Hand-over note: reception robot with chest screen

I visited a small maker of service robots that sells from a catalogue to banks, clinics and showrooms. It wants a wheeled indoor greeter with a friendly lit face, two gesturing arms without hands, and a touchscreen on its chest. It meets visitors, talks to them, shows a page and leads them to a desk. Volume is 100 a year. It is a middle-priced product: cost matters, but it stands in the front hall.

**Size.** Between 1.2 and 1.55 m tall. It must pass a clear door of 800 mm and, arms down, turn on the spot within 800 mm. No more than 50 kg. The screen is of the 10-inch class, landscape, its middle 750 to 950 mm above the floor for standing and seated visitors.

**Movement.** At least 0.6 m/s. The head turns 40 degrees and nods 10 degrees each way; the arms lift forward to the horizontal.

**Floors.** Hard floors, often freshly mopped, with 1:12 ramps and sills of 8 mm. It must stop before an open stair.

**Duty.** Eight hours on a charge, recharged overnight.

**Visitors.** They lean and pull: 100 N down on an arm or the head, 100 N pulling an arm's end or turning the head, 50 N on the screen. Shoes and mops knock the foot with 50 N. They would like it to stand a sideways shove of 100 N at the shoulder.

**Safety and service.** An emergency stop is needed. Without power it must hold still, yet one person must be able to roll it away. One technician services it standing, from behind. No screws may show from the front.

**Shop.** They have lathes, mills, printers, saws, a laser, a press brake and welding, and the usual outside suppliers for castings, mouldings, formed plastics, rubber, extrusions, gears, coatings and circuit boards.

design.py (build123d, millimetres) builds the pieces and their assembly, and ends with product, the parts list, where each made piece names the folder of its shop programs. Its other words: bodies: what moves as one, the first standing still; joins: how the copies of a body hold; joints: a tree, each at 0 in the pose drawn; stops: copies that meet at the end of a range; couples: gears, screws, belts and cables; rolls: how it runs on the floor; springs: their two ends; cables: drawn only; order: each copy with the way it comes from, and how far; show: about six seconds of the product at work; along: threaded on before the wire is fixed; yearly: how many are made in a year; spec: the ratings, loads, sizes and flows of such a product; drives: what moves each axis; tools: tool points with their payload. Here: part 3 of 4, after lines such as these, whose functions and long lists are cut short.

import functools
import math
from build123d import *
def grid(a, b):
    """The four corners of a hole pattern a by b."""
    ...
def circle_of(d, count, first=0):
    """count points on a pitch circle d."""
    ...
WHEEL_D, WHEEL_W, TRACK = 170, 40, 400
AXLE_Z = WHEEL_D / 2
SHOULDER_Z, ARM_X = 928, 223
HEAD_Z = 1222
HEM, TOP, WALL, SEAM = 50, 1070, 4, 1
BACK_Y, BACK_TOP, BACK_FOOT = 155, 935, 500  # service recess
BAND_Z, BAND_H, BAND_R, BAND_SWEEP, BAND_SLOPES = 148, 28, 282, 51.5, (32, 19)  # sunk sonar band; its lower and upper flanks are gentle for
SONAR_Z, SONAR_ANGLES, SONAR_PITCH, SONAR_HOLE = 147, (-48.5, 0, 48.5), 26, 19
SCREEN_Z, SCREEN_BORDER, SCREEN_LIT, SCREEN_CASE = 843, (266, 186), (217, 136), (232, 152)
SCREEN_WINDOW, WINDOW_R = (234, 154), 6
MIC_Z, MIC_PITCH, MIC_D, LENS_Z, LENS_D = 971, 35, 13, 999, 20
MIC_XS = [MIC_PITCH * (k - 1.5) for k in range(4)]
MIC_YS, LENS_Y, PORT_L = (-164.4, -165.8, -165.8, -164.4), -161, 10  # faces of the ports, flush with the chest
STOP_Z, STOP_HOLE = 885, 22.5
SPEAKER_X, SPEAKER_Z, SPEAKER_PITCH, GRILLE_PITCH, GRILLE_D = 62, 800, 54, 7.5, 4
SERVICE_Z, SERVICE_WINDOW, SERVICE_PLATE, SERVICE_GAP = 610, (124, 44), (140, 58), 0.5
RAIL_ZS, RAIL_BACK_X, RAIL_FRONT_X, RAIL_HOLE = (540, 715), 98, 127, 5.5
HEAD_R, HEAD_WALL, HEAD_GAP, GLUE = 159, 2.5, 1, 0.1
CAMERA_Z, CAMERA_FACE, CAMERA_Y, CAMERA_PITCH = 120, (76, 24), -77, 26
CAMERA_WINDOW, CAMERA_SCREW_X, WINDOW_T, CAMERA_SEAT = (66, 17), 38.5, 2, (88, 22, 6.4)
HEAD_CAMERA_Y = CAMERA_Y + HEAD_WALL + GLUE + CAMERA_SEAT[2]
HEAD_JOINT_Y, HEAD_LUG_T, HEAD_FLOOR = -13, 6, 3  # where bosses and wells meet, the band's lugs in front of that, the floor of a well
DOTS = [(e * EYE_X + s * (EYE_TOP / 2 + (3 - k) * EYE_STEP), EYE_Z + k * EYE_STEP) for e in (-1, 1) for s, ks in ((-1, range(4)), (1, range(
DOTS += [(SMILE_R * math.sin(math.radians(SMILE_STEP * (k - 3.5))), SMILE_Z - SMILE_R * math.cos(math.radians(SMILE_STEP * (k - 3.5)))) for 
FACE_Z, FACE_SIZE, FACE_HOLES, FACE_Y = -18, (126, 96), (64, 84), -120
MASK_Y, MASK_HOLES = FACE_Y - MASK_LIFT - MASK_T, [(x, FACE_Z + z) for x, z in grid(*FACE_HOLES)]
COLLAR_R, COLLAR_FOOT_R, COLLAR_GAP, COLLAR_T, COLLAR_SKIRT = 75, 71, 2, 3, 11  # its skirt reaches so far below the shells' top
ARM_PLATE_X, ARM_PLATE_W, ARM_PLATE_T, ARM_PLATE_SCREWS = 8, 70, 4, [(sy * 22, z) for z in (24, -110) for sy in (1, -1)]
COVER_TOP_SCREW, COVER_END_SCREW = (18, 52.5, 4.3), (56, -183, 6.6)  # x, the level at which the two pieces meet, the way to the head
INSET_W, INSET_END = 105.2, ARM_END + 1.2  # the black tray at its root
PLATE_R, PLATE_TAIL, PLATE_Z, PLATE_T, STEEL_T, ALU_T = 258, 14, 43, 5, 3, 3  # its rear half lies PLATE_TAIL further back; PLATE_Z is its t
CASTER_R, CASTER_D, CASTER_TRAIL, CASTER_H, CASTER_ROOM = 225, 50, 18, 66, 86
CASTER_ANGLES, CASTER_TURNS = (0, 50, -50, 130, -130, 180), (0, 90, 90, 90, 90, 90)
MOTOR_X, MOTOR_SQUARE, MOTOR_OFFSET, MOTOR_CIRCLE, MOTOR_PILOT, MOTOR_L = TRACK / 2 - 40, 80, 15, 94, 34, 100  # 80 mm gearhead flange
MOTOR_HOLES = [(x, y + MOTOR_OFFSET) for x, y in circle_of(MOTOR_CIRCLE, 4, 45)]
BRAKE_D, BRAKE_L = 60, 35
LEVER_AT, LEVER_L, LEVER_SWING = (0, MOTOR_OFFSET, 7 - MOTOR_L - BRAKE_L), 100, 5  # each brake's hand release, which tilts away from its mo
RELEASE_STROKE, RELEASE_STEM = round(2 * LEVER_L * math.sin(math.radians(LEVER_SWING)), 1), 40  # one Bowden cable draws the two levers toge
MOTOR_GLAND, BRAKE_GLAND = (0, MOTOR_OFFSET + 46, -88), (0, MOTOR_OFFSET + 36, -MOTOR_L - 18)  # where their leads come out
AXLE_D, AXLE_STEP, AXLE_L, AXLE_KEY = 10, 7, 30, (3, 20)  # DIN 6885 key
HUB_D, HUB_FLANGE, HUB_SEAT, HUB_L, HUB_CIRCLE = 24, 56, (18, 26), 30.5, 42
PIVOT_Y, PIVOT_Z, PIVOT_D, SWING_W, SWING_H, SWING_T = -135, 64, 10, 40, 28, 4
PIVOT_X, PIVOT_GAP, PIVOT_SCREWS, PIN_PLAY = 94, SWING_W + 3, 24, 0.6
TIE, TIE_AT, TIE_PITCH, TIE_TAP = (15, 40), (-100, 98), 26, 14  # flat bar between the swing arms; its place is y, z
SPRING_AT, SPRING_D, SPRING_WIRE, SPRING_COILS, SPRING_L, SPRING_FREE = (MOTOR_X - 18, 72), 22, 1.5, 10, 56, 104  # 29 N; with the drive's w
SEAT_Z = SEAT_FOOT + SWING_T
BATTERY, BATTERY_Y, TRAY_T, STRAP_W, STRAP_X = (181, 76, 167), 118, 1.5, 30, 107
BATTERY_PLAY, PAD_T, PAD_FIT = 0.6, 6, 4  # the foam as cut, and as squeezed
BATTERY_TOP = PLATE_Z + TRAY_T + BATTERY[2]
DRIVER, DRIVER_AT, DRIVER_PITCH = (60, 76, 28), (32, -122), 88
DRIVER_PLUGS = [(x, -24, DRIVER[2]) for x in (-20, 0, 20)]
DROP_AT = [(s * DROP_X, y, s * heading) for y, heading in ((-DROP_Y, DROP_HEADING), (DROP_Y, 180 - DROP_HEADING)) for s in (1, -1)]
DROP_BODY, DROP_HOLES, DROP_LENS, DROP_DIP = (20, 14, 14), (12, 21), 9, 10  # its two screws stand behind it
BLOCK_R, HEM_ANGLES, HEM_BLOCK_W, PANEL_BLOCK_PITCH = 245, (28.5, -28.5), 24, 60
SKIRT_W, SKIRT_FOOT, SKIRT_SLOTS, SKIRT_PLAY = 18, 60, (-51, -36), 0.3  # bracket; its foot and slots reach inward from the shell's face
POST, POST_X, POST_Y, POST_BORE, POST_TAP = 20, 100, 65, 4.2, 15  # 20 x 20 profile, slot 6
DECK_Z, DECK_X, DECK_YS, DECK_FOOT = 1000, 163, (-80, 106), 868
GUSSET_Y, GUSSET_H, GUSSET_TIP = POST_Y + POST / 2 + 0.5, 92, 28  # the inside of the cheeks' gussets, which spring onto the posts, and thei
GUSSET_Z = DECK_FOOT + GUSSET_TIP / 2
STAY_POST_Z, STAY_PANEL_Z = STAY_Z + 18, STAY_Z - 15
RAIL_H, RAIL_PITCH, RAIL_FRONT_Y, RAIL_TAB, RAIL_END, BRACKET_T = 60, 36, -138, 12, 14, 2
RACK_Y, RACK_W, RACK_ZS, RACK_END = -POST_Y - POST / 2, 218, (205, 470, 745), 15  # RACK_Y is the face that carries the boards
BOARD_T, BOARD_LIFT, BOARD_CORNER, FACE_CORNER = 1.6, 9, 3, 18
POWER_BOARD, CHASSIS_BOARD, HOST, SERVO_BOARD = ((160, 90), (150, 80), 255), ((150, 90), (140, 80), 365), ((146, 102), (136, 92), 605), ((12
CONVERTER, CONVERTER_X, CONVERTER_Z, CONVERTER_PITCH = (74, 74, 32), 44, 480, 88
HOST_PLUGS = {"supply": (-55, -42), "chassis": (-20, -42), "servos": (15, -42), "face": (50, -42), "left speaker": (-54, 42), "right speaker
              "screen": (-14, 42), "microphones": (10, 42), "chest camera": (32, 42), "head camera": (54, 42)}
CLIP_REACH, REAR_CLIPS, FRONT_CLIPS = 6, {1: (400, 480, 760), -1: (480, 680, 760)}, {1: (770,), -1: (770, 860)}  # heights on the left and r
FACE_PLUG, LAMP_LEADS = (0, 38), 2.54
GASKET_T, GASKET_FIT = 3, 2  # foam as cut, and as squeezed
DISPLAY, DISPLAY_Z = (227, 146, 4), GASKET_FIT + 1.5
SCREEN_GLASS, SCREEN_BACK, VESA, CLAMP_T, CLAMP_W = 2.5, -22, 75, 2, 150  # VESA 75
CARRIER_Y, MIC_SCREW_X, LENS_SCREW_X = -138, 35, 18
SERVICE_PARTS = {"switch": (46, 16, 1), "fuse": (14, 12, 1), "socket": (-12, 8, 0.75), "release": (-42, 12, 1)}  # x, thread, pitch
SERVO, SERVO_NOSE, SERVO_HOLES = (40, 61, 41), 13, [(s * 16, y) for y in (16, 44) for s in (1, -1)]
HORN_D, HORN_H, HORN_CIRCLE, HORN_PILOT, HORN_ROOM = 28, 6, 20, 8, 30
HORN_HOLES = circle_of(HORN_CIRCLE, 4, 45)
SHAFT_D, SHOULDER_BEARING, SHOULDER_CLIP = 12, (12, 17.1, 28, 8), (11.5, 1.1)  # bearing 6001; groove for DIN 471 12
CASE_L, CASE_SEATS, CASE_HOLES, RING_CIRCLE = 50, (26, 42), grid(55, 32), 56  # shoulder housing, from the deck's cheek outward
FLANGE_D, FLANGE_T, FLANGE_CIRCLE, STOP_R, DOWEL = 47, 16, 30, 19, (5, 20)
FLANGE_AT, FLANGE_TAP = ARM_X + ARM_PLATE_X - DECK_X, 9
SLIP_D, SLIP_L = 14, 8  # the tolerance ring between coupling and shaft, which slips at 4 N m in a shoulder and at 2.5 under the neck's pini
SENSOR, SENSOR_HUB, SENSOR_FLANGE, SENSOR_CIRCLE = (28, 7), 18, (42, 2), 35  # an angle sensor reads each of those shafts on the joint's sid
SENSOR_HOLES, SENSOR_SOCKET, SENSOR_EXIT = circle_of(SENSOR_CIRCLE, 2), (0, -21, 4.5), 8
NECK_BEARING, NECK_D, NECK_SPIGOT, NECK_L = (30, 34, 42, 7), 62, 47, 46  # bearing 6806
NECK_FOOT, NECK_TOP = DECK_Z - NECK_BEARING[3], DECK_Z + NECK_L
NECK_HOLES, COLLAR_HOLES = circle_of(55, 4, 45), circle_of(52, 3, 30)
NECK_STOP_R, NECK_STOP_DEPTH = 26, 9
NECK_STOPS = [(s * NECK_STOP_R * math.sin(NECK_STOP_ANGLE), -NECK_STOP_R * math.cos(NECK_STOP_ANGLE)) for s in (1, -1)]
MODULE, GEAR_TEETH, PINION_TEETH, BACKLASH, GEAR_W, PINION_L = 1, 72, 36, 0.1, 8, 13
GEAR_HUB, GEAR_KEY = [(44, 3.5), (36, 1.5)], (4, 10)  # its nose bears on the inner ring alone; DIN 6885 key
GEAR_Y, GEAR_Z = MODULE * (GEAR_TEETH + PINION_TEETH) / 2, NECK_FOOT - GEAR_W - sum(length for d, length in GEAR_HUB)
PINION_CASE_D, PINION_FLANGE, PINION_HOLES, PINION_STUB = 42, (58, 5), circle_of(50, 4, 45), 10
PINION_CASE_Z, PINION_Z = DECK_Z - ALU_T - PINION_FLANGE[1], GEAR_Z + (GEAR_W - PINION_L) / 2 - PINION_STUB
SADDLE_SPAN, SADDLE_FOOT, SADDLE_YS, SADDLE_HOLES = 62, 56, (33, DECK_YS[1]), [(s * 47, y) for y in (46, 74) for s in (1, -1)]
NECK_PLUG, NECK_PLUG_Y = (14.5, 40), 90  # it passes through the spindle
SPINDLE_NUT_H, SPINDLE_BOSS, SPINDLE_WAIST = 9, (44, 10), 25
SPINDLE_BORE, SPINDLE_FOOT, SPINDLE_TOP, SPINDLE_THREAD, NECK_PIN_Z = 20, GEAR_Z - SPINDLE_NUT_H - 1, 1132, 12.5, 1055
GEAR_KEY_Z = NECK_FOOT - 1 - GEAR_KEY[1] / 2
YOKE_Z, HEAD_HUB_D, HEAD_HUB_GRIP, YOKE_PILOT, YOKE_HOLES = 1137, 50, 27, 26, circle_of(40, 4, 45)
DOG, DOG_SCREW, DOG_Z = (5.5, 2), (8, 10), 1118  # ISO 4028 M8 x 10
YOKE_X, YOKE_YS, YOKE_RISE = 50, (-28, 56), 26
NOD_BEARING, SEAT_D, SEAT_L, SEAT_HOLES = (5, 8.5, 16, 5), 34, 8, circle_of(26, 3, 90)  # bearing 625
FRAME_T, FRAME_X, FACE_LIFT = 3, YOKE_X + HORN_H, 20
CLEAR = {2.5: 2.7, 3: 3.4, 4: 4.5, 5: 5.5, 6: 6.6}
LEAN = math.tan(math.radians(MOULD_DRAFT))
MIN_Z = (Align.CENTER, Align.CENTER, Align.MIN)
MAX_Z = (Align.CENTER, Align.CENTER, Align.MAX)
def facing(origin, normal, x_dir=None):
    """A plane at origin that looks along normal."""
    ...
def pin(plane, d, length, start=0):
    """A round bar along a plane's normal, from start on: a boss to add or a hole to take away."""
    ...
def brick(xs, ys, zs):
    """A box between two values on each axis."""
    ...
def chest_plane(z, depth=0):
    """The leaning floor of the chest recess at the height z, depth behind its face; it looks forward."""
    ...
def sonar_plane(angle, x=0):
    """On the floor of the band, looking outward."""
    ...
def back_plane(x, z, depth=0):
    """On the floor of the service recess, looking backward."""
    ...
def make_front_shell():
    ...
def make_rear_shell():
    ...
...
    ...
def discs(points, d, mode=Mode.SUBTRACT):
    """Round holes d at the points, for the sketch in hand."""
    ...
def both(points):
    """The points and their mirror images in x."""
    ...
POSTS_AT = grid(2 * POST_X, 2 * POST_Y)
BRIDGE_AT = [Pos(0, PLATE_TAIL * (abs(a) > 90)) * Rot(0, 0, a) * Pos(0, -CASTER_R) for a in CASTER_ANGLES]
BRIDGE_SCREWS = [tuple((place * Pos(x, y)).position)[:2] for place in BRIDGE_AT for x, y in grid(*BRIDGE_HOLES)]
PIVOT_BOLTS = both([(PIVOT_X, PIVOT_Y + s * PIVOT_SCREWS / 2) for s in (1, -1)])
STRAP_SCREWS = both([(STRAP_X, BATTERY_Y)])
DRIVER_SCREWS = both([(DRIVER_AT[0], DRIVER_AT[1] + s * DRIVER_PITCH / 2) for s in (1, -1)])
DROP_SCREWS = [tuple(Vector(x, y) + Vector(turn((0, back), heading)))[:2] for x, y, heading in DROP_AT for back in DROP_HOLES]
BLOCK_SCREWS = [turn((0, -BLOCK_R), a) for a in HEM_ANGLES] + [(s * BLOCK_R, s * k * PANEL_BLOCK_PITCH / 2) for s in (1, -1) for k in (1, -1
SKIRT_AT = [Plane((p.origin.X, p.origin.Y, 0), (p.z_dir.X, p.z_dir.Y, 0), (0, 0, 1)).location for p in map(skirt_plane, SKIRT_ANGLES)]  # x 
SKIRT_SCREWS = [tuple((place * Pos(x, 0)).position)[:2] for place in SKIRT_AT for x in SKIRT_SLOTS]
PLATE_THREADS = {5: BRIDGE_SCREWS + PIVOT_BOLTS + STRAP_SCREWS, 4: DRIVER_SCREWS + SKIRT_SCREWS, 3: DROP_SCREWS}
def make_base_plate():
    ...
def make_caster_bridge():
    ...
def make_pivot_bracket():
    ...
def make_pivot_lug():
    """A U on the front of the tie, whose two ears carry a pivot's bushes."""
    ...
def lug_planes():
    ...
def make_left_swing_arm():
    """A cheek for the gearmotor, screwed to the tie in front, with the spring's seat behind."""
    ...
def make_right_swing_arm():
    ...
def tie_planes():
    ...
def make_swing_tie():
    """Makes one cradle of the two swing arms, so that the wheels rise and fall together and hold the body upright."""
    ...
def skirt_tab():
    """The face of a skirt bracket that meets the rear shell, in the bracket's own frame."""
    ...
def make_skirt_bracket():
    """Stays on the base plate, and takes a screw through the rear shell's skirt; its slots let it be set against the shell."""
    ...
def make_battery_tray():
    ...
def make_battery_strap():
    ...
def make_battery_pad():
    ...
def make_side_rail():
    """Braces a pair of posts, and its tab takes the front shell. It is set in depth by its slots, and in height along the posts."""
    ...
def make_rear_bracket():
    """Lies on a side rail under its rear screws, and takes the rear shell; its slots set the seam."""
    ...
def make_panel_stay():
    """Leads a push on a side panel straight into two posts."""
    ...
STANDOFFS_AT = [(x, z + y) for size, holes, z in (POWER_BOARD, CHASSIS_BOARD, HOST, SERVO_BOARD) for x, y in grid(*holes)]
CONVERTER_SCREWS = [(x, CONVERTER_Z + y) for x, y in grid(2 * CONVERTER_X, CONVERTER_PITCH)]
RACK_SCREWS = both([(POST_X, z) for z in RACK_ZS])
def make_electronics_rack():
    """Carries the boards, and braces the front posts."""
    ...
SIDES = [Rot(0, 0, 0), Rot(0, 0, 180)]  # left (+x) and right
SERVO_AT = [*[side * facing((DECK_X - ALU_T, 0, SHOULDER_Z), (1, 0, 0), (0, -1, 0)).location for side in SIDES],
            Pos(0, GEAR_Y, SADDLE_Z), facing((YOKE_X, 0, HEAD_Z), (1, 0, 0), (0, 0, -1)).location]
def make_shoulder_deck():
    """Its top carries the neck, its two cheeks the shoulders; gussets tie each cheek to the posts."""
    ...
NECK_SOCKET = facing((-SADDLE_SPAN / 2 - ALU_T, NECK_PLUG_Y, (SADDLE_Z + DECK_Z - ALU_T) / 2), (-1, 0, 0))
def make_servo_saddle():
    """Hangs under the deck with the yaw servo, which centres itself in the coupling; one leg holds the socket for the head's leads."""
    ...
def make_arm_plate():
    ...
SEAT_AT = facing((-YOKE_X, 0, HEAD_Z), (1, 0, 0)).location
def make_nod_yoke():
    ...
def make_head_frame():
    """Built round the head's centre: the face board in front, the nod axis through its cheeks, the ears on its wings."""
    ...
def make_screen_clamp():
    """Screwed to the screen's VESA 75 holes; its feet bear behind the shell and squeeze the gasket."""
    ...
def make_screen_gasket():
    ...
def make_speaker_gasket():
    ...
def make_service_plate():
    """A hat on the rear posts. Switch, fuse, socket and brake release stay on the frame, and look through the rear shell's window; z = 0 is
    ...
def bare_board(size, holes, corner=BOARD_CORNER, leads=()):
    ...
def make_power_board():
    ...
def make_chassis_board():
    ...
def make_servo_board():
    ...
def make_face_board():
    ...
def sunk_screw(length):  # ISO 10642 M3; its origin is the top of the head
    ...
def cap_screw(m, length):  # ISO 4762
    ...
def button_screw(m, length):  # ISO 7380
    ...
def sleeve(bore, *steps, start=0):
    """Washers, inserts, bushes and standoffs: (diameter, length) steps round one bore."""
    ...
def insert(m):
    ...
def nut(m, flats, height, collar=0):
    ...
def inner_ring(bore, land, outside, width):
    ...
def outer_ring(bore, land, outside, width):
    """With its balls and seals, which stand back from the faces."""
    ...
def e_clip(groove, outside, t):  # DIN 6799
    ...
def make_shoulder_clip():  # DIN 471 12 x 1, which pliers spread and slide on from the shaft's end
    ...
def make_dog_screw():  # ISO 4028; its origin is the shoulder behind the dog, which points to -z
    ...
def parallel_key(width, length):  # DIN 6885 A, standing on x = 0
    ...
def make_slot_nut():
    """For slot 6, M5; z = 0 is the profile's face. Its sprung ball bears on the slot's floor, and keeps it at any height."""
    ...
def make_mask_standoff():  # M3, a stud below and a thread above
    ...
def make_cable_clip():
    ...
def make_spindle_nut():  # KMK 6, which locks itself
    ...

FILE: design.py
def make_gearmotor():
    """The mounting face lies on z = 0, round the output shaft; the brake is at the far end."""
    with BuildPart() as case:
        with BuildSketch():
            with Locations((0, MOTOR_OFFSET)):
                RectangleRounded(MOTOR_SQUARE, MOTOR_SQUARE, 6)
        extrude(amount=-45)
        with BuildSketch() as stator:
            with Locations((0, MOTOR_OFFSET)):
                Rectangle(MOTOR_SQUARE - 2, MOTOR_SQUARE - 2)
            chamfer(stator.vertices(), 14)
        extrude(amount=-MOTOR_L)
        add([pin(top_at(0, MOTOR_OFFSET, -MOTOR_L), BRAKE_D, BRAKE_L, -BRAKE_L), pin(Plane.XY, MOTOR_PILOT, 3)])
        add([pin(facing(gland, (0, 1, 0)), d, 8, -8) for gland, d in ((MOTOR_GLAND, 14), (BRAKE_GLAND, 9))])
        add([pin(Plane.XY, 12.1, 30, -25)] + [pin(top_at(x, y, 0), 5, 13, -12) for x, y in MOTOR_HOLES], mode=Mode.SUBTRACT)
        add([pin(facing(LEVER_AT, (s, 0, 0)), 4.1, 8, BRAKE_D / 2 - 6) for s in (1, -1)], mode=Mode.SUBTRACT)
    return case.part


def make_brake_lever():
    """The brake's own hand release: a stirrup on two pins, and a stem with an eye for the cable."""
    with BuildPart() as lever:
        with BuildSketch(Plane(LEVER_AT)):
            Circle(BRAKE_D / 2 + 4)
            with Locations((0, -5)):
                Rectangle(100, 100, align=(Align.CENTER, Align.MIN), mode=Mode.INTERSECT)
            Rectangle(10, LEVER_L + 6, align=(Align.CENTER, Align.MIN))
            Circle(BRAKE_D / 2 + 1.5, mode=Mode.SUBTRACT)
            discs([(0, LEVER_L)], 2.5)
        extrude(amount=3, both=True)
        add([pin(facing(LEVER_AT, (s, 0, 0)), 4, 8, BRAKE_D / 2 - 5.5) for s in (1, -1)])
    return lever.part


def make_gearmotor_shaft():
    with BuildPart() as shaft:
        add(sleeve(0, (12, 24.9 + AXLE_STEP), (AXLE_D - 0.02, AXLE_L), start=-24.9))
        add([keyseat(AXLE_D, AXLE_KEY, AXLE_STEP + 13, KEY_DEPTH[3]), pin(Plane.XY, 4, 11, AXLE_STEP + AXLE_L - 10)], mode=Mode.SUBTRACT)
    return shaft.part


RIM_D, RIM_WEB = WHEEL_D - 30, (MOTOR_X + AXLE_STEP + HUB_SEAT[1] - TRACK / 2, 4)


def make_wheel_rim():
    with BuildPart() as rim:
        add([sleeve(RIM_D - 8, (RIM_D, WHEEL_W - 2), start=1 - WHEEL_W / 2), sleeve(HUB_D, (RIM_D - 4, RIM_WEB[1]), start=RIM_WEB[0])])
        add([pin(top_at(x, y, -20), d, 40) for points, d in ((circle_of(HUB_CIRCLE, 4, 45), CLEAR[5]), (circle_of(96, 8), 24)) for x, y in points], mode=Mode.SUBTRACT)
    return rim.part


def make_tyre():
    with BuildPart() as tyre:
        Cylinder(WHEEL_D / 2, WHEEL_W)
        fillet(tyre.edges().filter_by(GeomType.CIRCLE), 6)
        Hole(RIM_D / 2)
        add([sleeve(WHEEL_D - 4, (WHEEL_D + 2, 2), start=z - 1) for z in (-7, 7)], mode=Mode.SUBTRACT)
    return tyre.part


def make_caster_stem():
    return sleeve(0, (18, 2), (10, 7.1), (36, 4), (10, 17), start=CASTER_H - 13.1)


def make_caster_fork():
    axle = facing((CASTER_TRAIL, 0, CASTER_D / 2), (0, 1, 0))
    with BuildPart() as fork:
        with BuildSketch(Plane.XZ) as leg:
            Polygon((-11, CASTER_H - 10), (CASTER_TRAIL - 8, CASTER_D / 2 - 8), (CASTER_TRAIL + 8, CASTER_D / 2 - 8), (CASTER_TRAIL + 8, 42), (11, CASTER_H - 10), align=None)
            fillet(leg.vertices().group_by(Axis.Y)[0], 6)
        extrude(amount=13.5, both=True)
        Box(100, 22, 200, mode=Mode.SUBTRACT)
        add([sleeve(10.1, (36, 7), start=CASTER_H - 11.05), pin(axle, 6, 27, -13.5), pin(axle, 10, 2.5, 13.5), pin(axle, 10, 2.5, -16)])
    return fork.part


def make_caster_wheel():
    with BuildPart() as wheel:
        Cylinder(CASTER_D / 2, 20)
        fillet(wheel.edges().filter_by(GeomType.CIRCLE), 4)
        add([sleeve(14, (36, 3), start=z) for z in (-11, 8)], mode=Mode.SUBTRACT)
        Cylinder(7, 21.8)
        Hole(3.05)
    return wheel.part


def make_servo():
    """The face lies on z = 0, the horn's axis on z, the lead's socket at the far end."""
    with BuildPart() as case:
        with BuildSketch():
            with Locations((0, SERVO[1] / 2 - SERVO_NOSE)):
                RectangleRounded(*SERVO[:2], 3)
        extrude(amount=-SERVO[2])
        add([pin(Plane.XY, 16.1, 12, -10), brick((-6, 6), (SERVO[1] - SERVO_NOSE - 3, 70), (-33, -27))] + [pin(top_at(x, y, 0), 3, 8, -7) for x, y in SERVO_HOLES], mode=Mode.SUBTRACT)
    return case.part


def make_servo_horn():
    with BuildPart() as horn:
        add(sleeve(0, (16, 10), (HORN_D, HORN_H - 0.1), start=-9.9))
        add([pin(Plane.XY, HORN_PILOT, 4, HORN_H - 2.5)] + [pin(top_at(x, y, 0), 2.5, 10, -1) for x, y in HORN_HOLES], mode=Mode.SUBTRACT)
    return horn.part


def make_battery():
    with BuildPart() as pack:
        Box(*BATTERY, align=MIN_Z)
        fillet(pack.edges(), 3)
        add(pin(top_at(55, -26, BATTERY[2]), 14, 6, -1))
    return pack.part


def flanged_box(size, pitch, m):
    """A potted or cased unit with a fixing ear at each end of y."""
    with BuildPart() as unit:
        with BuildSketch():
            RectangleRounded(size[0] - 20, pitch + 12, 5)
            discs([(0, pitch / 2), (0, -pitch / 2)], CLEAR[m])
        extrude(amount=3)
        Box(*size, align=MIN_Z)
    return unit.part


def make_wheel_driver():
    with BuildPart() as driver:
        add(flanged_box(DRIVER, DRIVER_PITCH, 4))
        with Locations(*DRIVER_PLUGS):
            Box(16, 10, 8, align=MIN_Z)
    return driver.part


def make_converter():
    with BuildPart() as converter:
        add(flanged_box(CONVERTER, CONVERTER_PITCH, 4))
        with Locations((0, 0, CONVERTER[2])):
            with GridLocations(8, 0, 9, 1):
                Box(4, 44, 16, mode=Mode.SUBTRACT)
            with Locations(*[(x, y) for x, y in grid(36, 58)]):
                Box(16, 10, 6, align=MIN_Z)
    return converter.part


def make_host():
    with BuildPart() as host:
        add(bare_board(*HOST[:2]))
        with Locations((0, 0, BOARD_T)):
            Box(60, 46, 14, align=MIN_Z)
            with Locations(*HOST_PLUGS.values()):
                Box(13, 7, 8, align=MIN_Z)
            with Locations((0, 0, 14)):
                with GridLocations(6, 0, 9, 1):
                    Box(3, 50, 20, mode=Mode.SUBTRACT)
    return host.part


def make_drop_sensor():
    """It stands on the base plate, and looks out at the floor between the plate's rim and the hem."""
    dip = math.radians(DROP_DIP)
    with BuildPart() as sensor:
        with BuildSketch():
            SlotCenterPoint((0, DROP_HOLES[1] / 2), (0, DROP_HOLES[1]), 9)
            discs([(0, y) for y in DROP_HOLES], CLEAR[3])
        extrude(amount=3)
        Box(*DROP_BODY, align=MIN_Z)
        add([pin(facing((x, -DROP_BODY[1] / 2, DROP_LENS), (0, -math.cos(dip), -math.sin(dip))), 3.5, 5, -2) for x in (-3, 3)], mode=Mode.SUBTRACT)
    return sensor.part


def make_angle_sensor():
    """Its flange lies on z = 0, and the socket looks along -y."""
    with BuildPart() as sensor:
        add(sleeve(SENSOR_HUB + 0.2, SENSOR_FLANGE, (SENSOR[0], SENSOR[1] - SENSOR_FLANGE[1])))
        add(brick((-4, 4), (SENSOR_SOCKET[1], 1 - SENSOR[0] / 2), (0, SENSOR[1])))
        add([pin(top_at(x, y, 0), CLEAR[2.5], 4, -1) for x, y in SENSOR_HOLES], mode=Mode.SUBTRACT)
    return sensor.part


def make_sensor_hub():
    """The sensor's magnet, in a plastic hub that grips the shaft."""
    return sleeve(SHAFT_D - 0.06, (SENSOR_HUB, SENSOR[1]))


def make_neck_socket():
    """z = 0 is the outside of the saddle's leg."""
    return sleeve(0, (10, 3), (12, 11), (16, 2), (12, 8), start=-14)


def make_neck_plug():
    with BuildPart() as plug:
        add(sleeve(0, NECK_PLUG, start=2))
        add(pin(Plane.XY, 12, 11), mode=Mode.SUBTRACT)
    return plug.part


def make_sonar():
    with BuildPart() as sonar:
        with Locations((0, 0, -14)):
            Box(46, 20, BOARD_T, align=MAX_Z)
            with GridLocations(SONAR_PITCH, 0, 2, 1):
                Cylinder(8, 14, align=MIN_Z)
            Box(12, 6, 8, align=MAX_Z)
        add([pin(top_at(s * SONAR_PITCH / 2, 0, -1.5), 13, 3) for s in (1, -1)], mode=Mode.SUBTRACT)
    return sonar.part

def make_screen():
    """Case and black glass border; z = 0 is the shell's face."""
    with BuildPart() as screen:
        with BuildSketch(Plane.XY.offset(GASKET_FIT)):
            RectangleRounded(*SCREEN_BORDER, 1.5)
        extrude(amount=SCREEN_GLASS)
        with BuildSketch(Plane.XY.offset(SCREEN_BACK)):
            RectangleRounded(*SCREEN_CASE, WINDOW_R)
        extrude(amount=GASKET_FIT - SCREEN_BACK)
        with Locations((0, 0, SCREEN_BACK)):
            Box(30, 14, 8, align=MAX_Z)
        Box(*SCREEN_LIT, 10, align=MIN_Z, mode=Mode.SUBTRACT)
        with Locations((0, 0, DISPLAY_Z)):
            Box(DISPLAY[0] + 3, DISPLAY[1] + 3, DISPLAY[2] + 1, align=MAX_Z, mode=Mode.SUBTRACT)
        add([pin(top_at(x, y, SCREEN_BACK), 4, 9, -1) for x, y in grid(VESA, VESA)], mode=Mode.SUBTRACT)
    return screen.part


def make_screen_panel():
    """The display, which the border laps."""
    with BuildPart() as panel:
        with Locations((0, 0, DISPLAY_Z)):
            Box(*DISPLAY, align=MAX_Z)
    return panel.part


def module(size, holes):
    """A small bought board, its front on z = 0 and its socket behind."""
    with BuildPart() as unit:
        with BuildSketch():
            RectangleRounded(*size, 2)
            discs([(s * holes, 0) for s in (1, -1)], 3.2)
        extrude(amount=-BOARD_T)
        Box(12, 6, 7, align=MAX_Z)
    return unit.part


def lens(x, d, length):
    with BuildPart() as barrel:
        add(pin(top_at(x, 0, 0), d, length))
        add(Solid.make_cone(d / 5, d / 2 - 1.5, 2, top_at(x, 0, length - 2)), mode=Mode.SUBTRACT)
    return barrel.part


def make_microphone_array():
    with BuildPart() as array:
        add([module((3 * MIC_PITCH + 20, 18), MIC_SCREW_X)] + [pin(top_at(x, 0, 0), 9.7, 5) for x in MIC_XS])
    return array.part


def make_chest_camera():
    with BuildPart() as camera:
        add([module((2 * LENS_SCREW_X + 10, 28), LENS_SCREW_X), lens(0, 14, CARRIER_Y - LENS_Y - 3.5)])
    return camera.part


def make_head_camera():
    reach = HEAD_CAMERA_Y - CAMERA_Y
    with BuildPart() as camera:
        add(module((2 * CAMERA_SCREW_X + 8, 16), CAMERA_SCREW_X))
        with BuildSketch():
            RectangleRounded(CAMERA_WINDOW[0] - 4, 15, WINDOW_R - 1)
        extrude(amount=reach - 0.2)
        add([lens(s * CAMERA_PITCH / 2, 14, reach + 2) for s in (1, -1)])
        with GridLocations(2 * CAMERA_PITCH + 3, 3.4, 2, 3):
            Cylinder(1.4, reach + 1.5, align=MIN_Z)
    return camera.part


def make_lamp():
    """A 5 mm light-emitting diode; its flange stands on z = 0."""
    with BuildPart() as lamp:
        add(sleeve(0, (5, 7.6), start=1))
        fillet(lamp.edges().group_by(Axis.Z)[-1], 2.4)
        Cylinder(2.9, 1, align=MIN_Z)
        with GridLocations(0, LAMP_LEADS, 1, 2):
            Cylinder(0.35, 3, align=MAX_Z)
    return lamp.part


def make_speaker():
    """z = 0 is the shell's inside, on which its four lugs bear."""
    with BuildPart() as speaker:
        with BuildSketch(Plane.XY.offset(-GASKET_FIT)):
            RectangleRounded(SPEAKER_PITCH + 12, SPEAKER_PITCH + 12, 6)
        extrude(amount=-3)
        add([Solid.make_cone(18, 29, 14, Plane.XY.offset(-18)), pin(Plane.XY, 42, 14, -32)] + [pin(top_at(x, y, 0), 8, 6, -6) for x, y in grid(SPEAKER_PITCH, SPEAKER_PITCH)])
        add([Solid.make_cone(8, 25, 10, Plane.XY.offset(-11))] + [pin(top_at(x, y, 1), 3, 8, -8) for x, y in grid(SPEAKER_PITCH, SPEAKER_PITCH)], mode=Mode.SUBTRACT)
    return speaker.part


def make_stop_button():
    with BuildPart() as button:
        add(sleeve(0, (40, 12), start=12))
        fillet(button.edges().group_by(Axis.Z)[-1], 8)
        add(sleeve(0, (22, 16), (30, 6), (20, 6), start=-16))
    return button.part


def make_stop_contacts():  # the button's ring nut and its clip-on contact block as one piece
    with BuildPart() as block:
        add(sleeve(0, (32, 14), start=-14))
        add(brick((-15, 15), (-20, 20), (-44, -14)))
        add(pin(Plane.XY, 22, 15, -14), mode=Mode.SUBTRACT)
    return block.part


def panel_part(kind, head, behind):
    """A part that goes through the service plate and takes a nut."""
    d = SERVICE_PARTS[kind][1]
    with BuildPart() as part:
        add(sleeve(0, (d - 2, behind - 13), (d, 13), head, start=-behind))
        chamfer(part.edges().group_by(Axis.Z)[-1], 0.6)
        if kind == "socket":
            add(sleeve(2.5, (5.7, 12), start=-9), mode=Mode.SUBTRACT)
        if kind == "release":
            add([pin(Plane.XY, 6.1, 60, -RELEASE_STEM), pin(Plane.XY, 5.2, behind, -behind)], mode=Mode.SUBTRACT)
    return part.part


def make_release_knob():
    """Pulled out, it stays there until the button in its middle is pressed; the stem ends on the guide's floor."""
    with BuildPart() as knob:
        add(sleeve(0, (6, RELEASE_STEM + 5), (12, 8), (26, 8), start=-RELEASE_STEM))
        fillet(knob.edges().group_by(Axis.Z)[-1], 3)
        add(pin(Plane.XY, 10, 2, 21))
    return knob.part


# ================================================================ where things go
def at(origin, normal=(0, 0, 1), x_dir=None):
    return facing(origin, normal, x_dir).location


def ups(points, z):
    return [Pos(x, y, z) for x, y in points]


def downs(points, z):
    """Screws whose heads look down."""
    return [bottom_at(x, y, z).location for x, y in points]


def each(outer, inner):
    return [a * b for a in outer for b in inner]


def on_rack(x, z, lift=0):
    return at((x, RACK_Y + lift, z), (0, 1, 0), (-1, 0, 0))


SIGNS = (1, -1)
MOTOR_AT = [side * at((MOTOR_X, 0, AXLE_Z), (1, 0, 0)) for side in SIDES]
HUB_AT = each(MOTOR_AT, [Pos(0, 0, AXLE_STEP)])
WHEEL_AT = each(MOTOR_AT, [Pos(0, 0, TRACK / 2 - MOTOR_X)])
PIVOT_AT = [at((s * PIVOT_X, PIVOT_Y, PIVOT_Z), (-s, 0, 0), (0, 0, -1)) for s in SIGNS]
CASTERS = [tuple(place.position)[:2] for place in BRIDGE_AT]
FORK_AT = [Pos(x, y) * Rot(0, 0, a) for (x, y), a in zip(CASTERS, CASTER_TURNS)]
ROLLER_AT = each(FORK_AT, [at((CASTER_TRAIL, 0, CASTER_D / 2), (0, 1, 0))])
DRIVERS_AT = ups(both([DRIVER_AT]), PLATE_Z)
RAIL_AT = [Pos(0, 0, z) * Rot(0, a, 0) for z in RAIL_ZS for a in (0, 180)]
RAIL_NUTS = each(RAIL_AT, [at((POST_X + POST / 2, y, z), (1, 0, 0)) for y, z in grid(2 * POST_Y, RAIL_PITCH)])
RACK_NUTS = [at((x, RACK_Y, z), (0, -1, 0)) for x, z in RACK_SCREWS]
STAY_NUTS = each(SIDES, [at((POST_X + POST / 2, s * POST_Y, STAY_POST_Z), (1, 0, 0)) for s in SIGNS])
SERVICE_NUTS = [at((s * POST_X, POST_Y + POST / 2, SERVICE_Z), (0, 1, 0)) for s in SIGNS]
GUSSET_NUTS = [at((s * POST_X, way * (POST_Y + POST / 2), GUSSET_Z), (0, way, 0)) for way in SIGNS for s in SIGNS]
BRACKET_NUTS, RAIL_NUTS = ([place for place in RAIL_NUTS if place.position.Y * side > 0] for side in SIGNS)
SLOT_NUTS = RAIL_NUTS + RACK_NUTS + STAY_NUTS + SERVICE_NUTS + GUSSET_NUTS
SLOT_SCREWS = [place * Pos(0, 0, ALU_T + (GUSSET_Y - POST_Y - POST / 2) * (k >= len(SLOT_NUTS) - len(GUSSET_NUTS))) for k, place in enumerate(SLOT_NUTS)]
BLOCK_FIXINGS = [at((s * RAIL_FRONT_X, RAIL_FRONT_Y, z), (0, 1, 0)) for z in RAIL_ZS for s in SIGNS] + each(SIDES, [stay_plane().location])
SKIRT_TABS = each(SKIRT_AT, [skirt_tab().location])
CLIPS_AT = [*[at((s * (POST_X - POST / 2), POST_Y, z), (-s, 0, 0)) for s in SIGNS for z in REAR_CLIPS[s]],
            *[at((s * POST_X, POST / 2 - POST_Y, z), (0, 1, 0)) for s in SIGNS for z in FRONT_CLIPS[s]]]
POWER_AT, CHASSIS_AT, HOST_AT, SERVOS_AT = [on_rack(0, board[2], BOARD_LIFT) for board in (POWER_BOARD, CHASSIS_BOARD, HOST, SERVO_BOARD)]
CONVERTERS_AT = [on_rack(s * CONVERTER_X, CONVERTER_Z) for s in SIGNS]
CASE_AT = each(SIDES, [shoulder_plane(DECK_X).location])
PINION_AT = Pos(0, GEAR_Y, PINION_CASE_Z)
PINION_SEATS = each([PINION_AT], [Pos(0, 0, z) for z in (0, PINION_SPAN - SHOULDER_BEARING[3])])
SENSOR_AT = [*each(CASE_AT, [Pos(0, 0, SENSOR_FLOOR) * Rot(0, 180, 0)]), PINION_AT * Pos(0, 0, PINION_SPAN + 2) * Rot(0, 0, 180)]
ARM_AT = each(SIDES, [Pos(ARM_X, 0, SHOULDER_Z)])
HEAD = Pos(0, 0, HEAD_Z)
FACE_AT = HEAD * at((0, FACE_Y + BOARD_T, FACE_Z), (0, -1, 0))
HEAD_CAMERA_AT = HEAD * at((0, HEAD_CAMERA_Y, CAMERA_Z), (0, -1, 0))
SCREEN_AT = chest_plane(SCREEN_Z).location
MICS_AT, LENS_AT = at((0, CARRIER_Y, MIC_Z), (0, -1, 0)), at((0, CARRIER_Y, LENS_Z), (0, -1, 0))
SONAR_AT = [sonar_plane(about + a).location * Pos(0, 0, math.sqrt(BAND_R ** 2 - SONAR_PITCH ** 2 / 4) - BAND_R) for about in (0, 180) for a in SONAR_ANGLES]
SPEAKER_AT = [back_plane(s * SPEAKER_X, SPEAKER_Z, WALL).location for s in SIGNS]
SERVICE_AT = back_plane(0, SERVICE_Z, WALL + SERVICE_GAP).location
RELEASE_AT = SERVICE_AT * Pos(SERVICE_PARTS["release"][0], 0)
STOP_AT = back_plane(0, STOP_Z).location
HEAD_JOINTS = each([HEAD], each(HEAD_TURNS, [HEAD_JOINT.location]))

if __name__ == "__main__":
    panel, core, cover, strip = make_side_panel(), make_arm_core(), make_arm_cover(), make_arm_strip()
    servo, horn, dowel = make_servo(), make_servo_horn(), turned([DOWEL])
    slot_nut, lamp, post, slip_ring = make_slot_nut(), make_lamp(), make_post(), sleeve(SHAFT_D - 0.04, (SLIP_D + 0.02, SLIP_L))

    def copies(places, piece):
        return [place * piece for place in places]

    assembly = Compound(children=[
        make_base_plate(),  # Base plate-1
        *copies(BRIDGE_AT, make_caster_bridge()),  # Caster bridge
        *copies(ups(BRIDGE_SCREWS, PLATE_Z + STEEL_T), button_screw(5, 8)),  # Bridge screw
        *copies(ups(CASTERS, 0), make_caster_stem()),  # Caster stem
        *copies(FORK_AT, make_caster_fork()),  # Caster fork
        *copies(ROLLER_AT, make_caster_wheel()),  # Caster wheel
        *copies(ups(CASTERS, CASTER_H + STEEL_T), nut(10, 16, 8.4, 3)),  # Caster nut
        *copies([Pos(x, y, PLATE_Z) * Rot(0, 0, heading) for x, y, heading in DROP_AT], make_drop_sensor()),  # Drop sensor
        *copies(ups(DROP_SCREWS, PLATE_Z + 3), cap_screw(3, 8)),  # Drop sensor screw
        *copies(SKIRT_AT, make_skirt_bracket()),  # Skirt bracket
        *copies(ups(SKIRT_SCREWS, PLATE_Z + STEEL_T), button_screw(4, 8)),  # Skirt bracket screw
        *copies(ups(both([(PIVOT_X, PIVOT_Y)]), 0), make_pivot_bracket()),  # Pivot bracket
        *copies(ups(PIVOT_BOLTS, PLATE_Z + STEEL_T), button_screw(5, 8)),  # Pivot bracket screw
        make_left_swing_arm(),  # Left swing arm-1
        make_right_swing_arm(),  # Right swing arm-1
        make_swing_tie(),  # Swing tie-1
        *copies([p.offset(SWING_T).location for p in tie_planes()], button_screw(6, 16)),  # Tie screw
        *copies(ups(both([(PIVOT_X, 0)]), 0), make_pivot_lug()),  # Pivot lug
        *copies([p.offset(SWING_T).location for p in lug_planes()], button_screw(6, 16)),  # Lug screw
        *copies(each(PIVOT_AT, [at((0, 0, s * SWING_W / 2), (0, 0, s)) for s in SIGNS]), sleeve(PIVOT_D + 0.03, (PIVOT_D + 2.06, 5), (18, 1), start=-5)),  # Pivot bush
        *copies(each(PIVOT_AT, [Pos(0, 0, -PIVOT_GAP / 2 - STEEL_T - 3)]), make_pivot_pin()),  # Pivot pin
        *copies(each(PIVOT_AT, [Pos(0, 0, PIVOT_GAP / 2 + STEEL_T + PIN_PLAY + 0.02)]), e_clip(8, 16, 1)),  # Pivot clip
        *copies(ups(both([SPRING_AT]), SEAT_Z), make_wheel_spring()),  # Wheel spring
        *copies(ups(both([SPRING_AT]), PLATE_Z), make_spring_post()),  # Spring post
        *copies(downs(both([SPRING_AT]), PLATE_Z - PLATE_T), button_screw(5, 12)),  # Spring post screw
        *copies(MOTOR_AT, make_gearmotor()),  # Gearmotor
        *copies(MOTOR_AT, make_gearmotor_shaft()),  # Gearmotor shaft
        *copies(MOTOR_AT, make_brake_lever()),  # Brake lever
        *copies(each(MOTOR_AT, ups(MOTOR_HOLES, SWING_T)), button_screw(5, 12)),  # Gearmotor screw
        *copies(each(HUB_AT, [Pos(AXLE_D / 2 - KEY_DEPTH[3], 0, 13)]), parallel_key(*AXLE_KEY)),  # Wheel key
        *copies(HUB_AT, make_wheel_hub()),  # Wheel hub
        *copies(each(HUB_AT, [Pos(0, 0, HUB_L)]), sleeve(4.3, (16, 1.5))),  # Hub washer
        *copies(each(HUB_AT, [Pos(0, 0, HUB_L + 1.5)]), cap_screw(4, 10)),  # Hub screw
        *copies(WHEEL_AT, make_wheel_rim()),  # Wheel rim
        *copies(WHEEL_AT, make_tyre()),  # Tyre
        *copies(each(WHEEL_AT, ups(circle_of(HUB_CIRCLE, 4, 45), sum(RIM_WEB))), button_screw(5, 12)),  # Wheel screw
        *copies(DRIVERS_AT, make_wheel_driver()),  # Wheel driver
        *copies(ups(DRIVER_SCREWS, PLATE_Z + 3), cap_screw(4, 8)),  # Driver screw
        Pos(0, BATTERY_Y, PLATE_Z) * make_battery_tray(),  # Battery tray-1
        Pos(0, BATTERY_Y, PLATE_Z + TRAY_T) * make_battery(),  # Battery-1
        Pos(0, BATTERY_Y, BATTERY_TOP + PAD_FIT - PAD_T) * make_battery_pad(),  # Battery pad-1
        Pos(0, BATTERY_Y, PLATE_Z + TRAY_T) * make_battery_strap(),  # Battery strap-1
        *copies(ups(STRAP_SCREWS, PLATE_Z + 2 * TRAY_T), button_screw(5, 8)),  # Strap screw
        *copies(ups(POSTS_AT, PLATE_Z), post),  # Post
        *copies(downs(POSTS_AT, PLATE_Z - PLATE_T) + ups(POSTS_AT, DECK_Z), button_screw(5, 16)),  # Post screw
        *copies(SLOT_NUTS + BRACKET_NUTS, slot_nut),  # Slot nut
        *copies(SLOT_SCREWS, button_screw(5, 8)),  # Slot screw
        *copies(each(BRACKET_NUTS, [Pos(0, 0, ALU_T + BRACKET_T)]), button_screw(5, 10)),  # Rear bracket screw
        *copies(CLIPS_AT, make_cable_clip()),  # Cable clip
        *copies(RAIL_AT, make_side_rail()),  # Side rail
        *copies(RAIL_AT, make_rear_bracket()),  # Rear bracket
        *copies(SIDES, make_panel_stay()),  # Panel stay
        at((0, RACK_Y, 0), (0, 1, 0), (-1, 0, 0)) * make_electronics_rack(),  # Electronics rack-1
        *copies(each(RAIL_AT, [at((RAIL_BACK_X, BACK_Y - WALL - BRACKET_T, 0), (0, -1, 0))]) + [at((x, RACK_Y - ALU_T, z), (0, -1, 0)) for x, z in CONVERTER_SCREWS] + each(SKIRT_TABS, downs([(0, 0)], -STEEL_T)) + ups(SADDLE_HOLES, DECK_Z), sleeve(4, (5.4, 0.9), (7.9, 2), start=-0.9)),  # Clinch nut
        *copies([on_rack(x, z, -ALU_T) for x, z in STANDOFFS_AT], sleeve(3, (4.2, ALU_T + BOARD_LIFT))),  # Board standoff
        *copies([on_rack(x, z, BOARD_LIFT + BOARD_T) for x, z in STANDOFFS_AT], button_screw(3, 6)),  # Board screw
        POWER_AT * make_power_board(),  # Power board-1
        CHASSIS_AT * make_chassis_board(),  # Chassis board-1
        SERVOS_AT * make_servo_board(),  # Servo board-1
        HOST_AT * make_host(),  # Host-1
        CONVERTERS_AT[0] * make_converter(),  # Host converter-1
        CONVERTERS_AT[1] * make_converter(),  # Servo converter-1
        *copies([on_rack(x, z, 3) for x, z in CONVERTER_SCREWS], cap_screw(4, 10)),  # Converter screw
        make_shoulder_deck(),  # Shoulder deck-1
        *copies(SERVO_AT, servo),  # Servo
        *copies(SERVO_AT, horn),  # Servo horn
        *copies(each(SERVO_AT, ups(SERVO_HOLES, ALU_T)), button_screw(3, 8)),  # Servo screw
        *copies(each(SERVO_AT[:3], [Pos(0, 0, COUPLING_FOOT) * Rot(0, 0, 180)]), make_coupling()),  # Coupling
        *copies(each(CASE_AT, [Pos(0, 0, SHAFT_FOOT)]), slip_ring),  # Tolerance ring
        Pos(0, GEAR_Y, PINION_Z) * slip_ring,  # Pinion tolerance ring-1
        *copies(each(SERVO_AT[:3], ups(HORN_HOLES, HORN_H)), cap_screw(2.5, 5)),  # Horn peg
        *copies(SENSOR_AT, make_angle_sensor()),  # Angle sensor
        *copies(SENSOR_AT, make_sensor_hub()),  # Sensor hub
        *copies(each(SENSOR_AT, ups(SENSOR_HOLES, SENSOR_FLANGE[1])), cap_screw(2.5, 6)),  # Sensor screw
        *copies(CASE_AT, make_shoulder_housing()),  # Shoulder housing
        *copies(each(CASE_AT, downs(CASE_HOLES, -ALU_T)), cap_screw(4, 10)),  # Shoulder housing screw
        *copies(each(CASE_AT, [Pos(0, 0, z) for z in CASE_SEATS]) + PINION_SEATS, outer_ring(*SHOULDER_BEARING)),  # Shoulder bearing outer
        *copies(each(CASE_AT, [Pos(0, 0, z) for z in CASE_SEATS]) + PINION_SEATS, inner_ring(*SHOULDER_BEARING)),  # Shoulder bearing inner
        *copies(each(CASE_AT, [Pos(0, 0, SHAFT_FOOT)]), make_shoulder_shaft()),  # Shoulder shaft
        *copies(each(CASE_AT, [Pos(0, 0, CASE_SEATS[0] - 1.05)]) + [PINION_AT * Pos(0, 0, PINION_SPAN + 0.05)], make_shoulder_clip()),  # Shoulder clip
        *copies(each(CASE_AT, [Pos(0, 0, CASE_SEATS[1] - SHOULDER_LAND)]) + [PINION_AT * Pos(0, 0, SHOULDER_BEARING[3])], make_shoulder_spacer()),  # Shoulder spacer
        *copies([case * Pos(*spot, CASE_L - 4) for case, spot in zip(CASE_AT, STOP_PINS)] + ups(NECK_STOPS, NECK_TOP - NECK_STOP_DEPTH) + [at((0, -SPINDLE_BORE / 2 - 0.5, NECK_PIN_Z), (0, -1, 0))], dowel),  # Stop pin
        make_left_shoulder_collar(),  # Left shoulder collar-1
        make_right_shoulder_collar(),  # Right shoulder collar-1
        *copies(each(CASE_AT, ups(circle_of(RING_CIRCLE, 3, 30), CASE_L + COLLAR_T)) + ups(COLLAR_HOLES, NECK_TOP + COLLAR_T), button_screw(3, 8)),  # Collar screw
        *copies(ARM_AT, core),  # Arm core
        *copies(ARM_AT, cover),  # Arm cover
        *copies(ARM_AT, strip),  # Arm strip
        *copies(each(CASE_AT, [Pos(0, 0, FLANGE_AT)]), make_arm_plate()),  # Arm plate
        *copies(each(CASE_AT, ups(circle_of(FLANGE_CIRCLE, 4), FLANGE_AT + ARM_PLATE_T)), button_screw(4, 10)),  # Flange screw
        *copies(each(ARM_AT, [p.location for p in (*arm_plate_planes(), *cover_screw_planes())]), insert(3)),  # Arm insert
        *copies(each(ARM_AT, [p.offset(ARM_PLATE_T).location for p in arm_plate_planes()]), button_screw(3, 8)),  # Arm plate screw
        *copies(each(ARM_AT, [p.location for p in cover_screw_planes(True)]), sunk_screw(10)),  # Arm cover screw
        *copies(ARM_AT, make_arm_plug()),  # Arm plug
        *copies(each(ARM_AT, [at((COVER_END_SCREW[0], 0, INSET_END - COVER_END_SCREW[0] * LEAN), (-LEAN, 0, -1), (0, 1, 0))]), sleeve(0, (12, 0.3))),  # Arm end disc
        Pos(0, 0, NECK_FOOT) * make_neck_housing(),  # Neck housing-1
        *copies(downs(NECK_HOLES, DECK_Z - ALU_T), button_screw(3, 8)),  # Neck housing screw
        *copies([Pos(0, 0, z) for z in (NECK_FOOT, NECK_TOP - NECK_BEARING[3])], outer_ring(*NECK_BEARING)),  # Neck bearing outer
        *copies([Pos(0, 0, z) for z in (NECK_FOOT, NECK_TOP - NECK_BEARING[3])], inner_ring(*NECK_BEARING)),  # Neck bearing inner
        Pos(0, 0, DECK_Z) * make_neck_spacer(),  # Neck spacer-1
        Pos(0, 0, SPINDLE_FOOT) * make_neck_spindle(),  # Neck spindle-1
        Pos(NECK_BEARING[0] / 2 - KEY_DEPTH[4], 0, GEAR_KEY_Z) * parallel_key(*GEAR_KEY),  # Gear key-1
        Pos(0, 0, GEAR_Z) * make_neck_gear(),  # Neck gear-1
        Pos(0, 0, GEAR_Z - SPINDLE_NUT_H) * make_spindle_nut(),  # Spindle nut-1
        *copies(downs([(0, 0)], SPINDLE_FOOT) + ups([(0, 0)], YOKE_Z + ALU_T), sleeve(16, (SPINDLE_BORE + 0.08, 8), (23, 1.5), start=-8)),  # Cable bush
        Pos(0, GEAR_Y, PINION_Z) * Rot(0, 0, 180 / PINION_TEETH) * make_neck_pinion(),  # Neck pinion-1
        PINION_AT * make_pinion_housing(),  # Pinion housing-1
        *copies(each([Pos(0, GEAR_Y)], ups(PINION_HOLES, DECK_Z)), button_screw(3, 8)),  # Pinion housing screw
        make_servo_saddle(),  # Servo saddle-1
        *copies(downs(SADDLE_HOLES, DECK_Z - 2 * ALU_T), button_screw(4, 10)),  # Saddle screw
        NECK_SOCKET.location * make_neck_socket(),  # Neck socket-1
        NECK_SOCKET.offset(-ALU_T - 6).location * nut(12, 18, 6),  # Neck socket nut-1
        NECK_SOCKET.location * make_neck_plug(),  # Neck plug-1
        make_neck_collar(),  # Neck collar-1
        Pos(0, 0, HEAD_HUB_Z) * make_head_hub(),  # Head hub-1
        at((0, SPINDLE[0][-1][0] / 2, DOG_Z), (0, 1, 0)) * make_dog_screw(),  # Head hub screw-1
        make_nod_yoke(),  # Nod yoke-1
        *copies(ups(YOKE_HOLES, YOKE_Z + ALU_T), button_screw(4, 10)),  # Yoke screw
        SEAT_AT * make_nod_bearing_seat(),  # Nod bearing seat-1
        *copies(each([SEAT_AT], downs(SEAT_HOLES, -ALU_T)), button_screw(3, 10)),  # Seat screw
        SEAT_AT * outer_ring(*NOD_BEARING),  # Nod bearing outer-1
        SEAT_AT * inner_ring(*NOD_BEARING),  # Nod bearing inner-1
        SEAT_AT * Pos(0, 0, -NOD_SPACER[1][0][1]) * make_nod_spacer(),  # Nod spacer-1
        at((-YOKE_X - NOD_SPACER[1][0][1], 0, HEAD_Z), (-1, 0, 0)) * cap_screw(5, 25),  # Nod bolt-1
        SEAT_AT * Pos(0, 0, NOD_BEARING[3]) * nut(5, 8, 4.7, 1.5),  # Nod nut-1
        HEAD * make_head_frame(),  # Head frame-1
        *copies(each(SERVO_AT[3:], ups(HORN_HOLES, HORN_H + FRAME_T)), cap_screw(2.5, 8)),  # Nod horn screw
        *copies(each([FACE_AT], ups(grid(*FACE_HOLES), -FACE_LIFT)), sleeve(3, (4.2, FACE_LIFT))),  # Face standoff
        FACE_AT * make_face_board(),  # Face board-1

        *copies(each([FACE_AT], [Pos(x, z - FACE_Z, BOARD_T) for x, z in DOTS]), lamp),  # Face lamp
        *copies(each([FACE_AT], ups(grid(*FACE_HOLES), BOARD_T)), make_mask_standoff()),  # Mask standoff
        HEAD * make_light_mask(),  # Light mask-1
        *copies(each([FACE_AT], ups(grid(*FACE_HOLES), FACE_Y + BOARD_T - MASK_Y)), button_screw(3, 6)),  # Mask screw
        HEAD * make_head_band(),  # Head band-1
        HEAD * make_head_front(),  # Head front-1
        HEAD * make_head_rear(),  # Head rear-1
        *copies(each([HEAD], HEAD_TURNS), make_head_boss()),  # Head boss
        *copies(each([HEAD], HEAD_TURNS), make_head_well()),  # Head well
        HEAD * make_camera_seat(),  # Camera seat-1
        HEAD * make_visor(),  # Visor-1
        *copies([HEAD * p.location for p in ear_insert_planes() + camera_insert_planes()] + HEAD_JOINTS, insert(3)),  # Head insert
        *copies([HEAD * p.offset(FRAME_T).location for p in ear_insert_planes()], button_screw(3, 8)),  # Ear screw
        *copies(each(HEAD_JOINTS, [Pos(0, 0, HEAD_FLOOR)]), cap_screw(3, 8)),  # Head screw
        HEAD_CAMERA_AT * make_head_camera(),  # Head camera-1
        HEAD * at((0, CAMERA_Y - GLUE, CAMERA_Z), (0, -1, 0)) * make_camera_window(),  # Camera window-1
        *copies([p.offset(BOARD_T).location for p in carrier_planes()] + [HEAD * p.offset(BOARD_T).location for p in camera_insert_planes()], button_screw(3, 6)),  # Module screw
        make_front_shell(),  # Front shell-1
        make_rear_shell(),  # Rear shell-1
        *copies(SIDES, panel),  # Side panel
        *copies(each(SIDES, [Rot(0, 0, -90)]), make_panel_block()),  # Panel block
        *copies(SIDES, make_panel_tab()),  # Panel tab
        *copies(SIDES, make_seam_strip()),  # Seam strip
        *copies([Rot(0, 0, a - 90) for a in HEM_ANGLES], make_hem_block()),  # Hem block
        *copies([Pos(s * RAIL_FRONT_X, 0) for s in SIGNS], make_lower_chest_block()),  # Lower chest block
        *copies([Pos(s * RAIL_FRONT_X, 0) for s in SIGNS], make_upper_chest_block()),  # Upper chest block
        *copies(downs(BLOCK_SCREWS, PLATE_Z) + BLOCK_FIXINGS, insert(4)),  # Block insert
        *copies(downs(BLOCK_SCREWS, PLATE_Z - PLATE_T) + each(BLOCK_FIXINGS, [Pos(0, 0, ALU_T)]) + [back_plane(s * RAIL_BACK_X, z).location for z in RAIL_ZS for s in SIGNS] + each(SKIRT_TABS, [Pos(0, 0, WALL + SKIRT_PLAY)]), button_screw(4, 10)),  # Shell screw
        SCREEN_AT * make_screen(),  # Screen-1
        SCREEN_AT * make_screen_panel(),  # Screen panel-1
        SCREEN_AT * make_screen_gasket(),  # Screen gasket-1
        SCREEN_AT * make_screen_clamp(),  # Screen clamp-1
        *copies(each([SCREEN_AT], downs(grid(VESA, VESA), SCREEN_BACK - CLAMP_T)), button_screw(4, 8)),  # Screen screw
        make_chest_carrier(),  # Chest carrier-1
        *copies([p.location for p in carrier_planes()], insert(3)),  # Carrier insert
        *copies([at((x, y + PORT_L, MIC_Z), (0, -1, 0)) for x, y in zip(MIC_XS, MIC_YS)], make_microphone_port()),  # Microphone port
        at((0, LENS_Y + PORT_L, LENS_Z), (0, -1, 0)) * make_lens_ring(),  # Lens ring-1
        MICS_AT * make_microphone_array(),  # Microphone array-1
        LENS_AT * make_chest_camera(),  # Chest camera-1
        *copies(each(SONAR_AT, [Pos(s * SONAR_PITCH / 2, 0) for s in SIGNS]), sleeve(15.8, (SONAR_HOLE + 0.2, 7.2), (22.5, 1), start=-7)),  # Sonar sleeve
        *copies(SONAR_AT, make_sonar()),  # Sonar
        *copies(SPEAKER_AT, make_speaker()),  # Speaker
        *copies(each(SPEAKER_AT, [Pos(0, 0, -GASKET_T)]), make_speaker_gasket()),  # Speaker gasket
        *copies(each(SPEAKER_AT, ups(grid(SPEAKER_PITCH, SPEAKER_PITCH), WALL)), button_screw(3, 8)),  # Back screw
        SERVICE_AT * make_service_plate(),  # Service plate-1
        SERVICE_AT * Pos(SERVICE_PARTS["switch"][0], 0) * panel_part("switch", (22, 8), 40),  # Main switch-1
        SERVICE_AT * Pos(SERVICE_PARTS["fuse"][0], 0) * panel_part("fuse", (16, 10), 38),  # Fuse holder-1
        SERVICE_AT * Pos(SERVICE_PARTS["socket"][0], 0) * panel_part("socket", (11, 2), 18),  # Charging socket-1
        SERVICE_AT * Pos(SERVICE_PARTS["switch"][0], 0, -ALU_T - 8) * nut(16, 24, 8),  # Switch nut-1
        SERVICE_AT * Pos(SERVICE_PARTS["fuse"][0], 0, -ALU_T - 6) * nut(12, 18, 6),  # Fuse nut-1
        SERVICE_AT * Pos(SERVICE_PARTS["socket"][0], 0, -ALU_T - 4) * nut(8, 13, 4),  # Socket nut-1
        RELEASE_AT * panel_part("release", (18, 5), 55),  # Release guide-1
        RELEASE_AT * make_release_knob(),  # Release knob-1
        RELEASE_AT * Pos(0, 0, -ALU_T - 6) * nut(12, 18, 6),  # Release nut-1
        STOP_AT * make_stop_button(),  # Stop button-1
        STOP_AT * Pos(0, 0, -WALL) * make_stop_contacts(),  # Stop contacts-1
    ])


# ================================================================ the product's lists
def some(name, *numbers):
    """Copies by number: some("Post", 1, 3) is Post-1, Post-2 and Post-3."""
    return [f"{name}-{k}" for k in range(numbers[0], numbers[-1] + 1)]


def share(name, count, k):
    """The k-th lot of count copies, from 1."""
    return some(name, count * (k - 1) + 1, count * k)


def ones(k, *names):
    return [f"{name}-{k}" for name in names]


def put(names, way=None, travel=30, **more):
    step = {"put": [names] if isinstance(names, str) else names, **more}
    return {**step, "from": [round(v, 4) for v in way], "travel": travel} if way else step


def group(name, *steps):
    return {"group": name, "steps": list(steps)}


def thread(male, d, pitch, start, end):
    return {"male": male, "d": d, "pitch": pitch, "from": list(start), "to": list(end)}


def females(m, points, z0, z1):
    return [thread(False, m, COARSE[m], (x, y, z0), (x, y, z1)) for x, y in points]


def made(name, material, finish, threads=None):
    entry = {"folder": name.lower().replace(" ", "_"), "material": material, "finish": finish}
    return {name: {**entry, "threads": threads} if threads else entry}


def bought(name, what, finish, material, grams, threads=None):
    entry = {"bought": what, "finish": finish, "material": material, "grams": grams}
    return {name: {**entry, "threads": threads} if threads else entry}


def standard(what, *names, **more):
    return {name: {"bought": what, **more} for name in names}


UP, DOWN, FRONT, BACK, LEFT, RIGHT = (0, 0, 1), (0, 0, -1), (0, -1, 0), (0, 1, 0), (1, 0, 0), (-1, 0, 0)
WHITE, BLUE, BLACK, POWDER = "#f1f0ea paint", "#1457b8 paint", "#111113 paint", "dark grey paint"
STEEL, SHEET_ALU, BAR_ALU, BAR_STEEL = "mild steel S235", "aluminium 5052-H32", "aluminium 6061-T6", "steel C45"
GEARMOTOR = "brushless gear motor 24 V 60 W 3000 rpm 36:1, 80 mm flange, 250 N radial, with Hall sensors and spring-applied brake 24 V 5 W 0.15 N m with hand release lever"
BUS_SERVO = "bus servo 12 V, metal gears 200:1, 2 N m rated, 6 N m stall, absolute magnetic encoder"
CASTER, WHEEL = "swivel castor 50 mm with M10 stem, 40 kg", "rubber wheel 170 x 40 on an aluminium rim"
TOUCHSCREEN, STOP = "touchscreen 10.1 inch 1280 x 800, 12 V 6 W, VESA 75", "emergency stop switch 22 mm, latching, 40 mm head, normally closed, 24 V 3 A"
RELEASE, ANGLE_SENSOR = "push-pull control with button lock, M12, 20 mm stroke, with Bowden cable and position switch 5 V", "hollow-shaft magnetic angle sensor, 12 mm bore, 360 degrees absolute, 5 V"
SHAFT_TOP = FLANGE_AT - SHAFT_FOOT

PIECES = {
    **made("Front shell", "ABS", WHITE), **made("Rear shell", "ABS", WHITE), **made("Side panel", "ABS", BLUE),
    **made("Visor", "acrylic", "#4a4a55 clear"), **made("Camera window", "acrylic", "black plastic"),
    **made("Head front", "ABS", WHITE), **made("Head rear", "ABS", WHITE), **made("Arm cover", "ABS", WHITE), **made("Neck collar", "PA12", WHITE),
    **made("Head band", "PA12", BLUE), **made("Left shoulder collar", "PA12", BLUE), **made("Right shoulder collar", "PA12", BLUE),
    **made("Arm core", "ABS", "#111113 plastic"), **made("Arm strip", "PA12", BLACK), **made("Arm plug", "PA12", BLACK),
    **made("Light mask", "ABS", "#050506 plastic"), **made("Chest carrier", "PA12", "black plastic"),
    **{k: v for name in ("Hem block", "Panel block", "Lower chest block", "Upper chest block") for k, v in made(name, "ABS", "light grey plastic").items()},
    **{k: v for name in ("Panel tab", "Seam strip", "Head boss", "Head well") for k, v in made(name, "PA12", "light grey plastic").items()}, **made("Camera seat", "PA12", "black plastic"),
    **made("Microphone port", "ABS", "grey plastic"), **made("Lens ring", "ABS", "black plastic"),
    **made("Base plate", STEEL, POWDER, [t for m, points in PLATE_THREADS.items() for t in females(m, points, PLATE_Z, PLATE_Z - PLATE_T)]),
    **{k: v for name in ("Caster bridge", "Pivot bracket", "Skirt bracket") for k, v in made(name, STEEL, POWDER).items()},
    **{k: v for name in ("Left swing arm", "Right swing arm", "Pivot lug") for k, v in made(name, "structural steel S355", POWDER).items()},
    **made("Swing tie", BAR_ALU, "aluminium", [thread(False, 6, 1, p.origin, p.offset(-depth).origin) for planes, depth in ((tie_planes(), TIE_TAP), (lug_planes(), TIE[0])) for p in planes]),
    **made("Battery tray", "steel DC01", POWDER), **made("Rear bracket", "steel DC01", POWDER), **made("Battery strap", STEEL, POWDER),
    **{k: v for name in ("Battery pad", "Screen gasket", "Speaker gasket") for k, v in made(name, "foam", "black foam").items()},
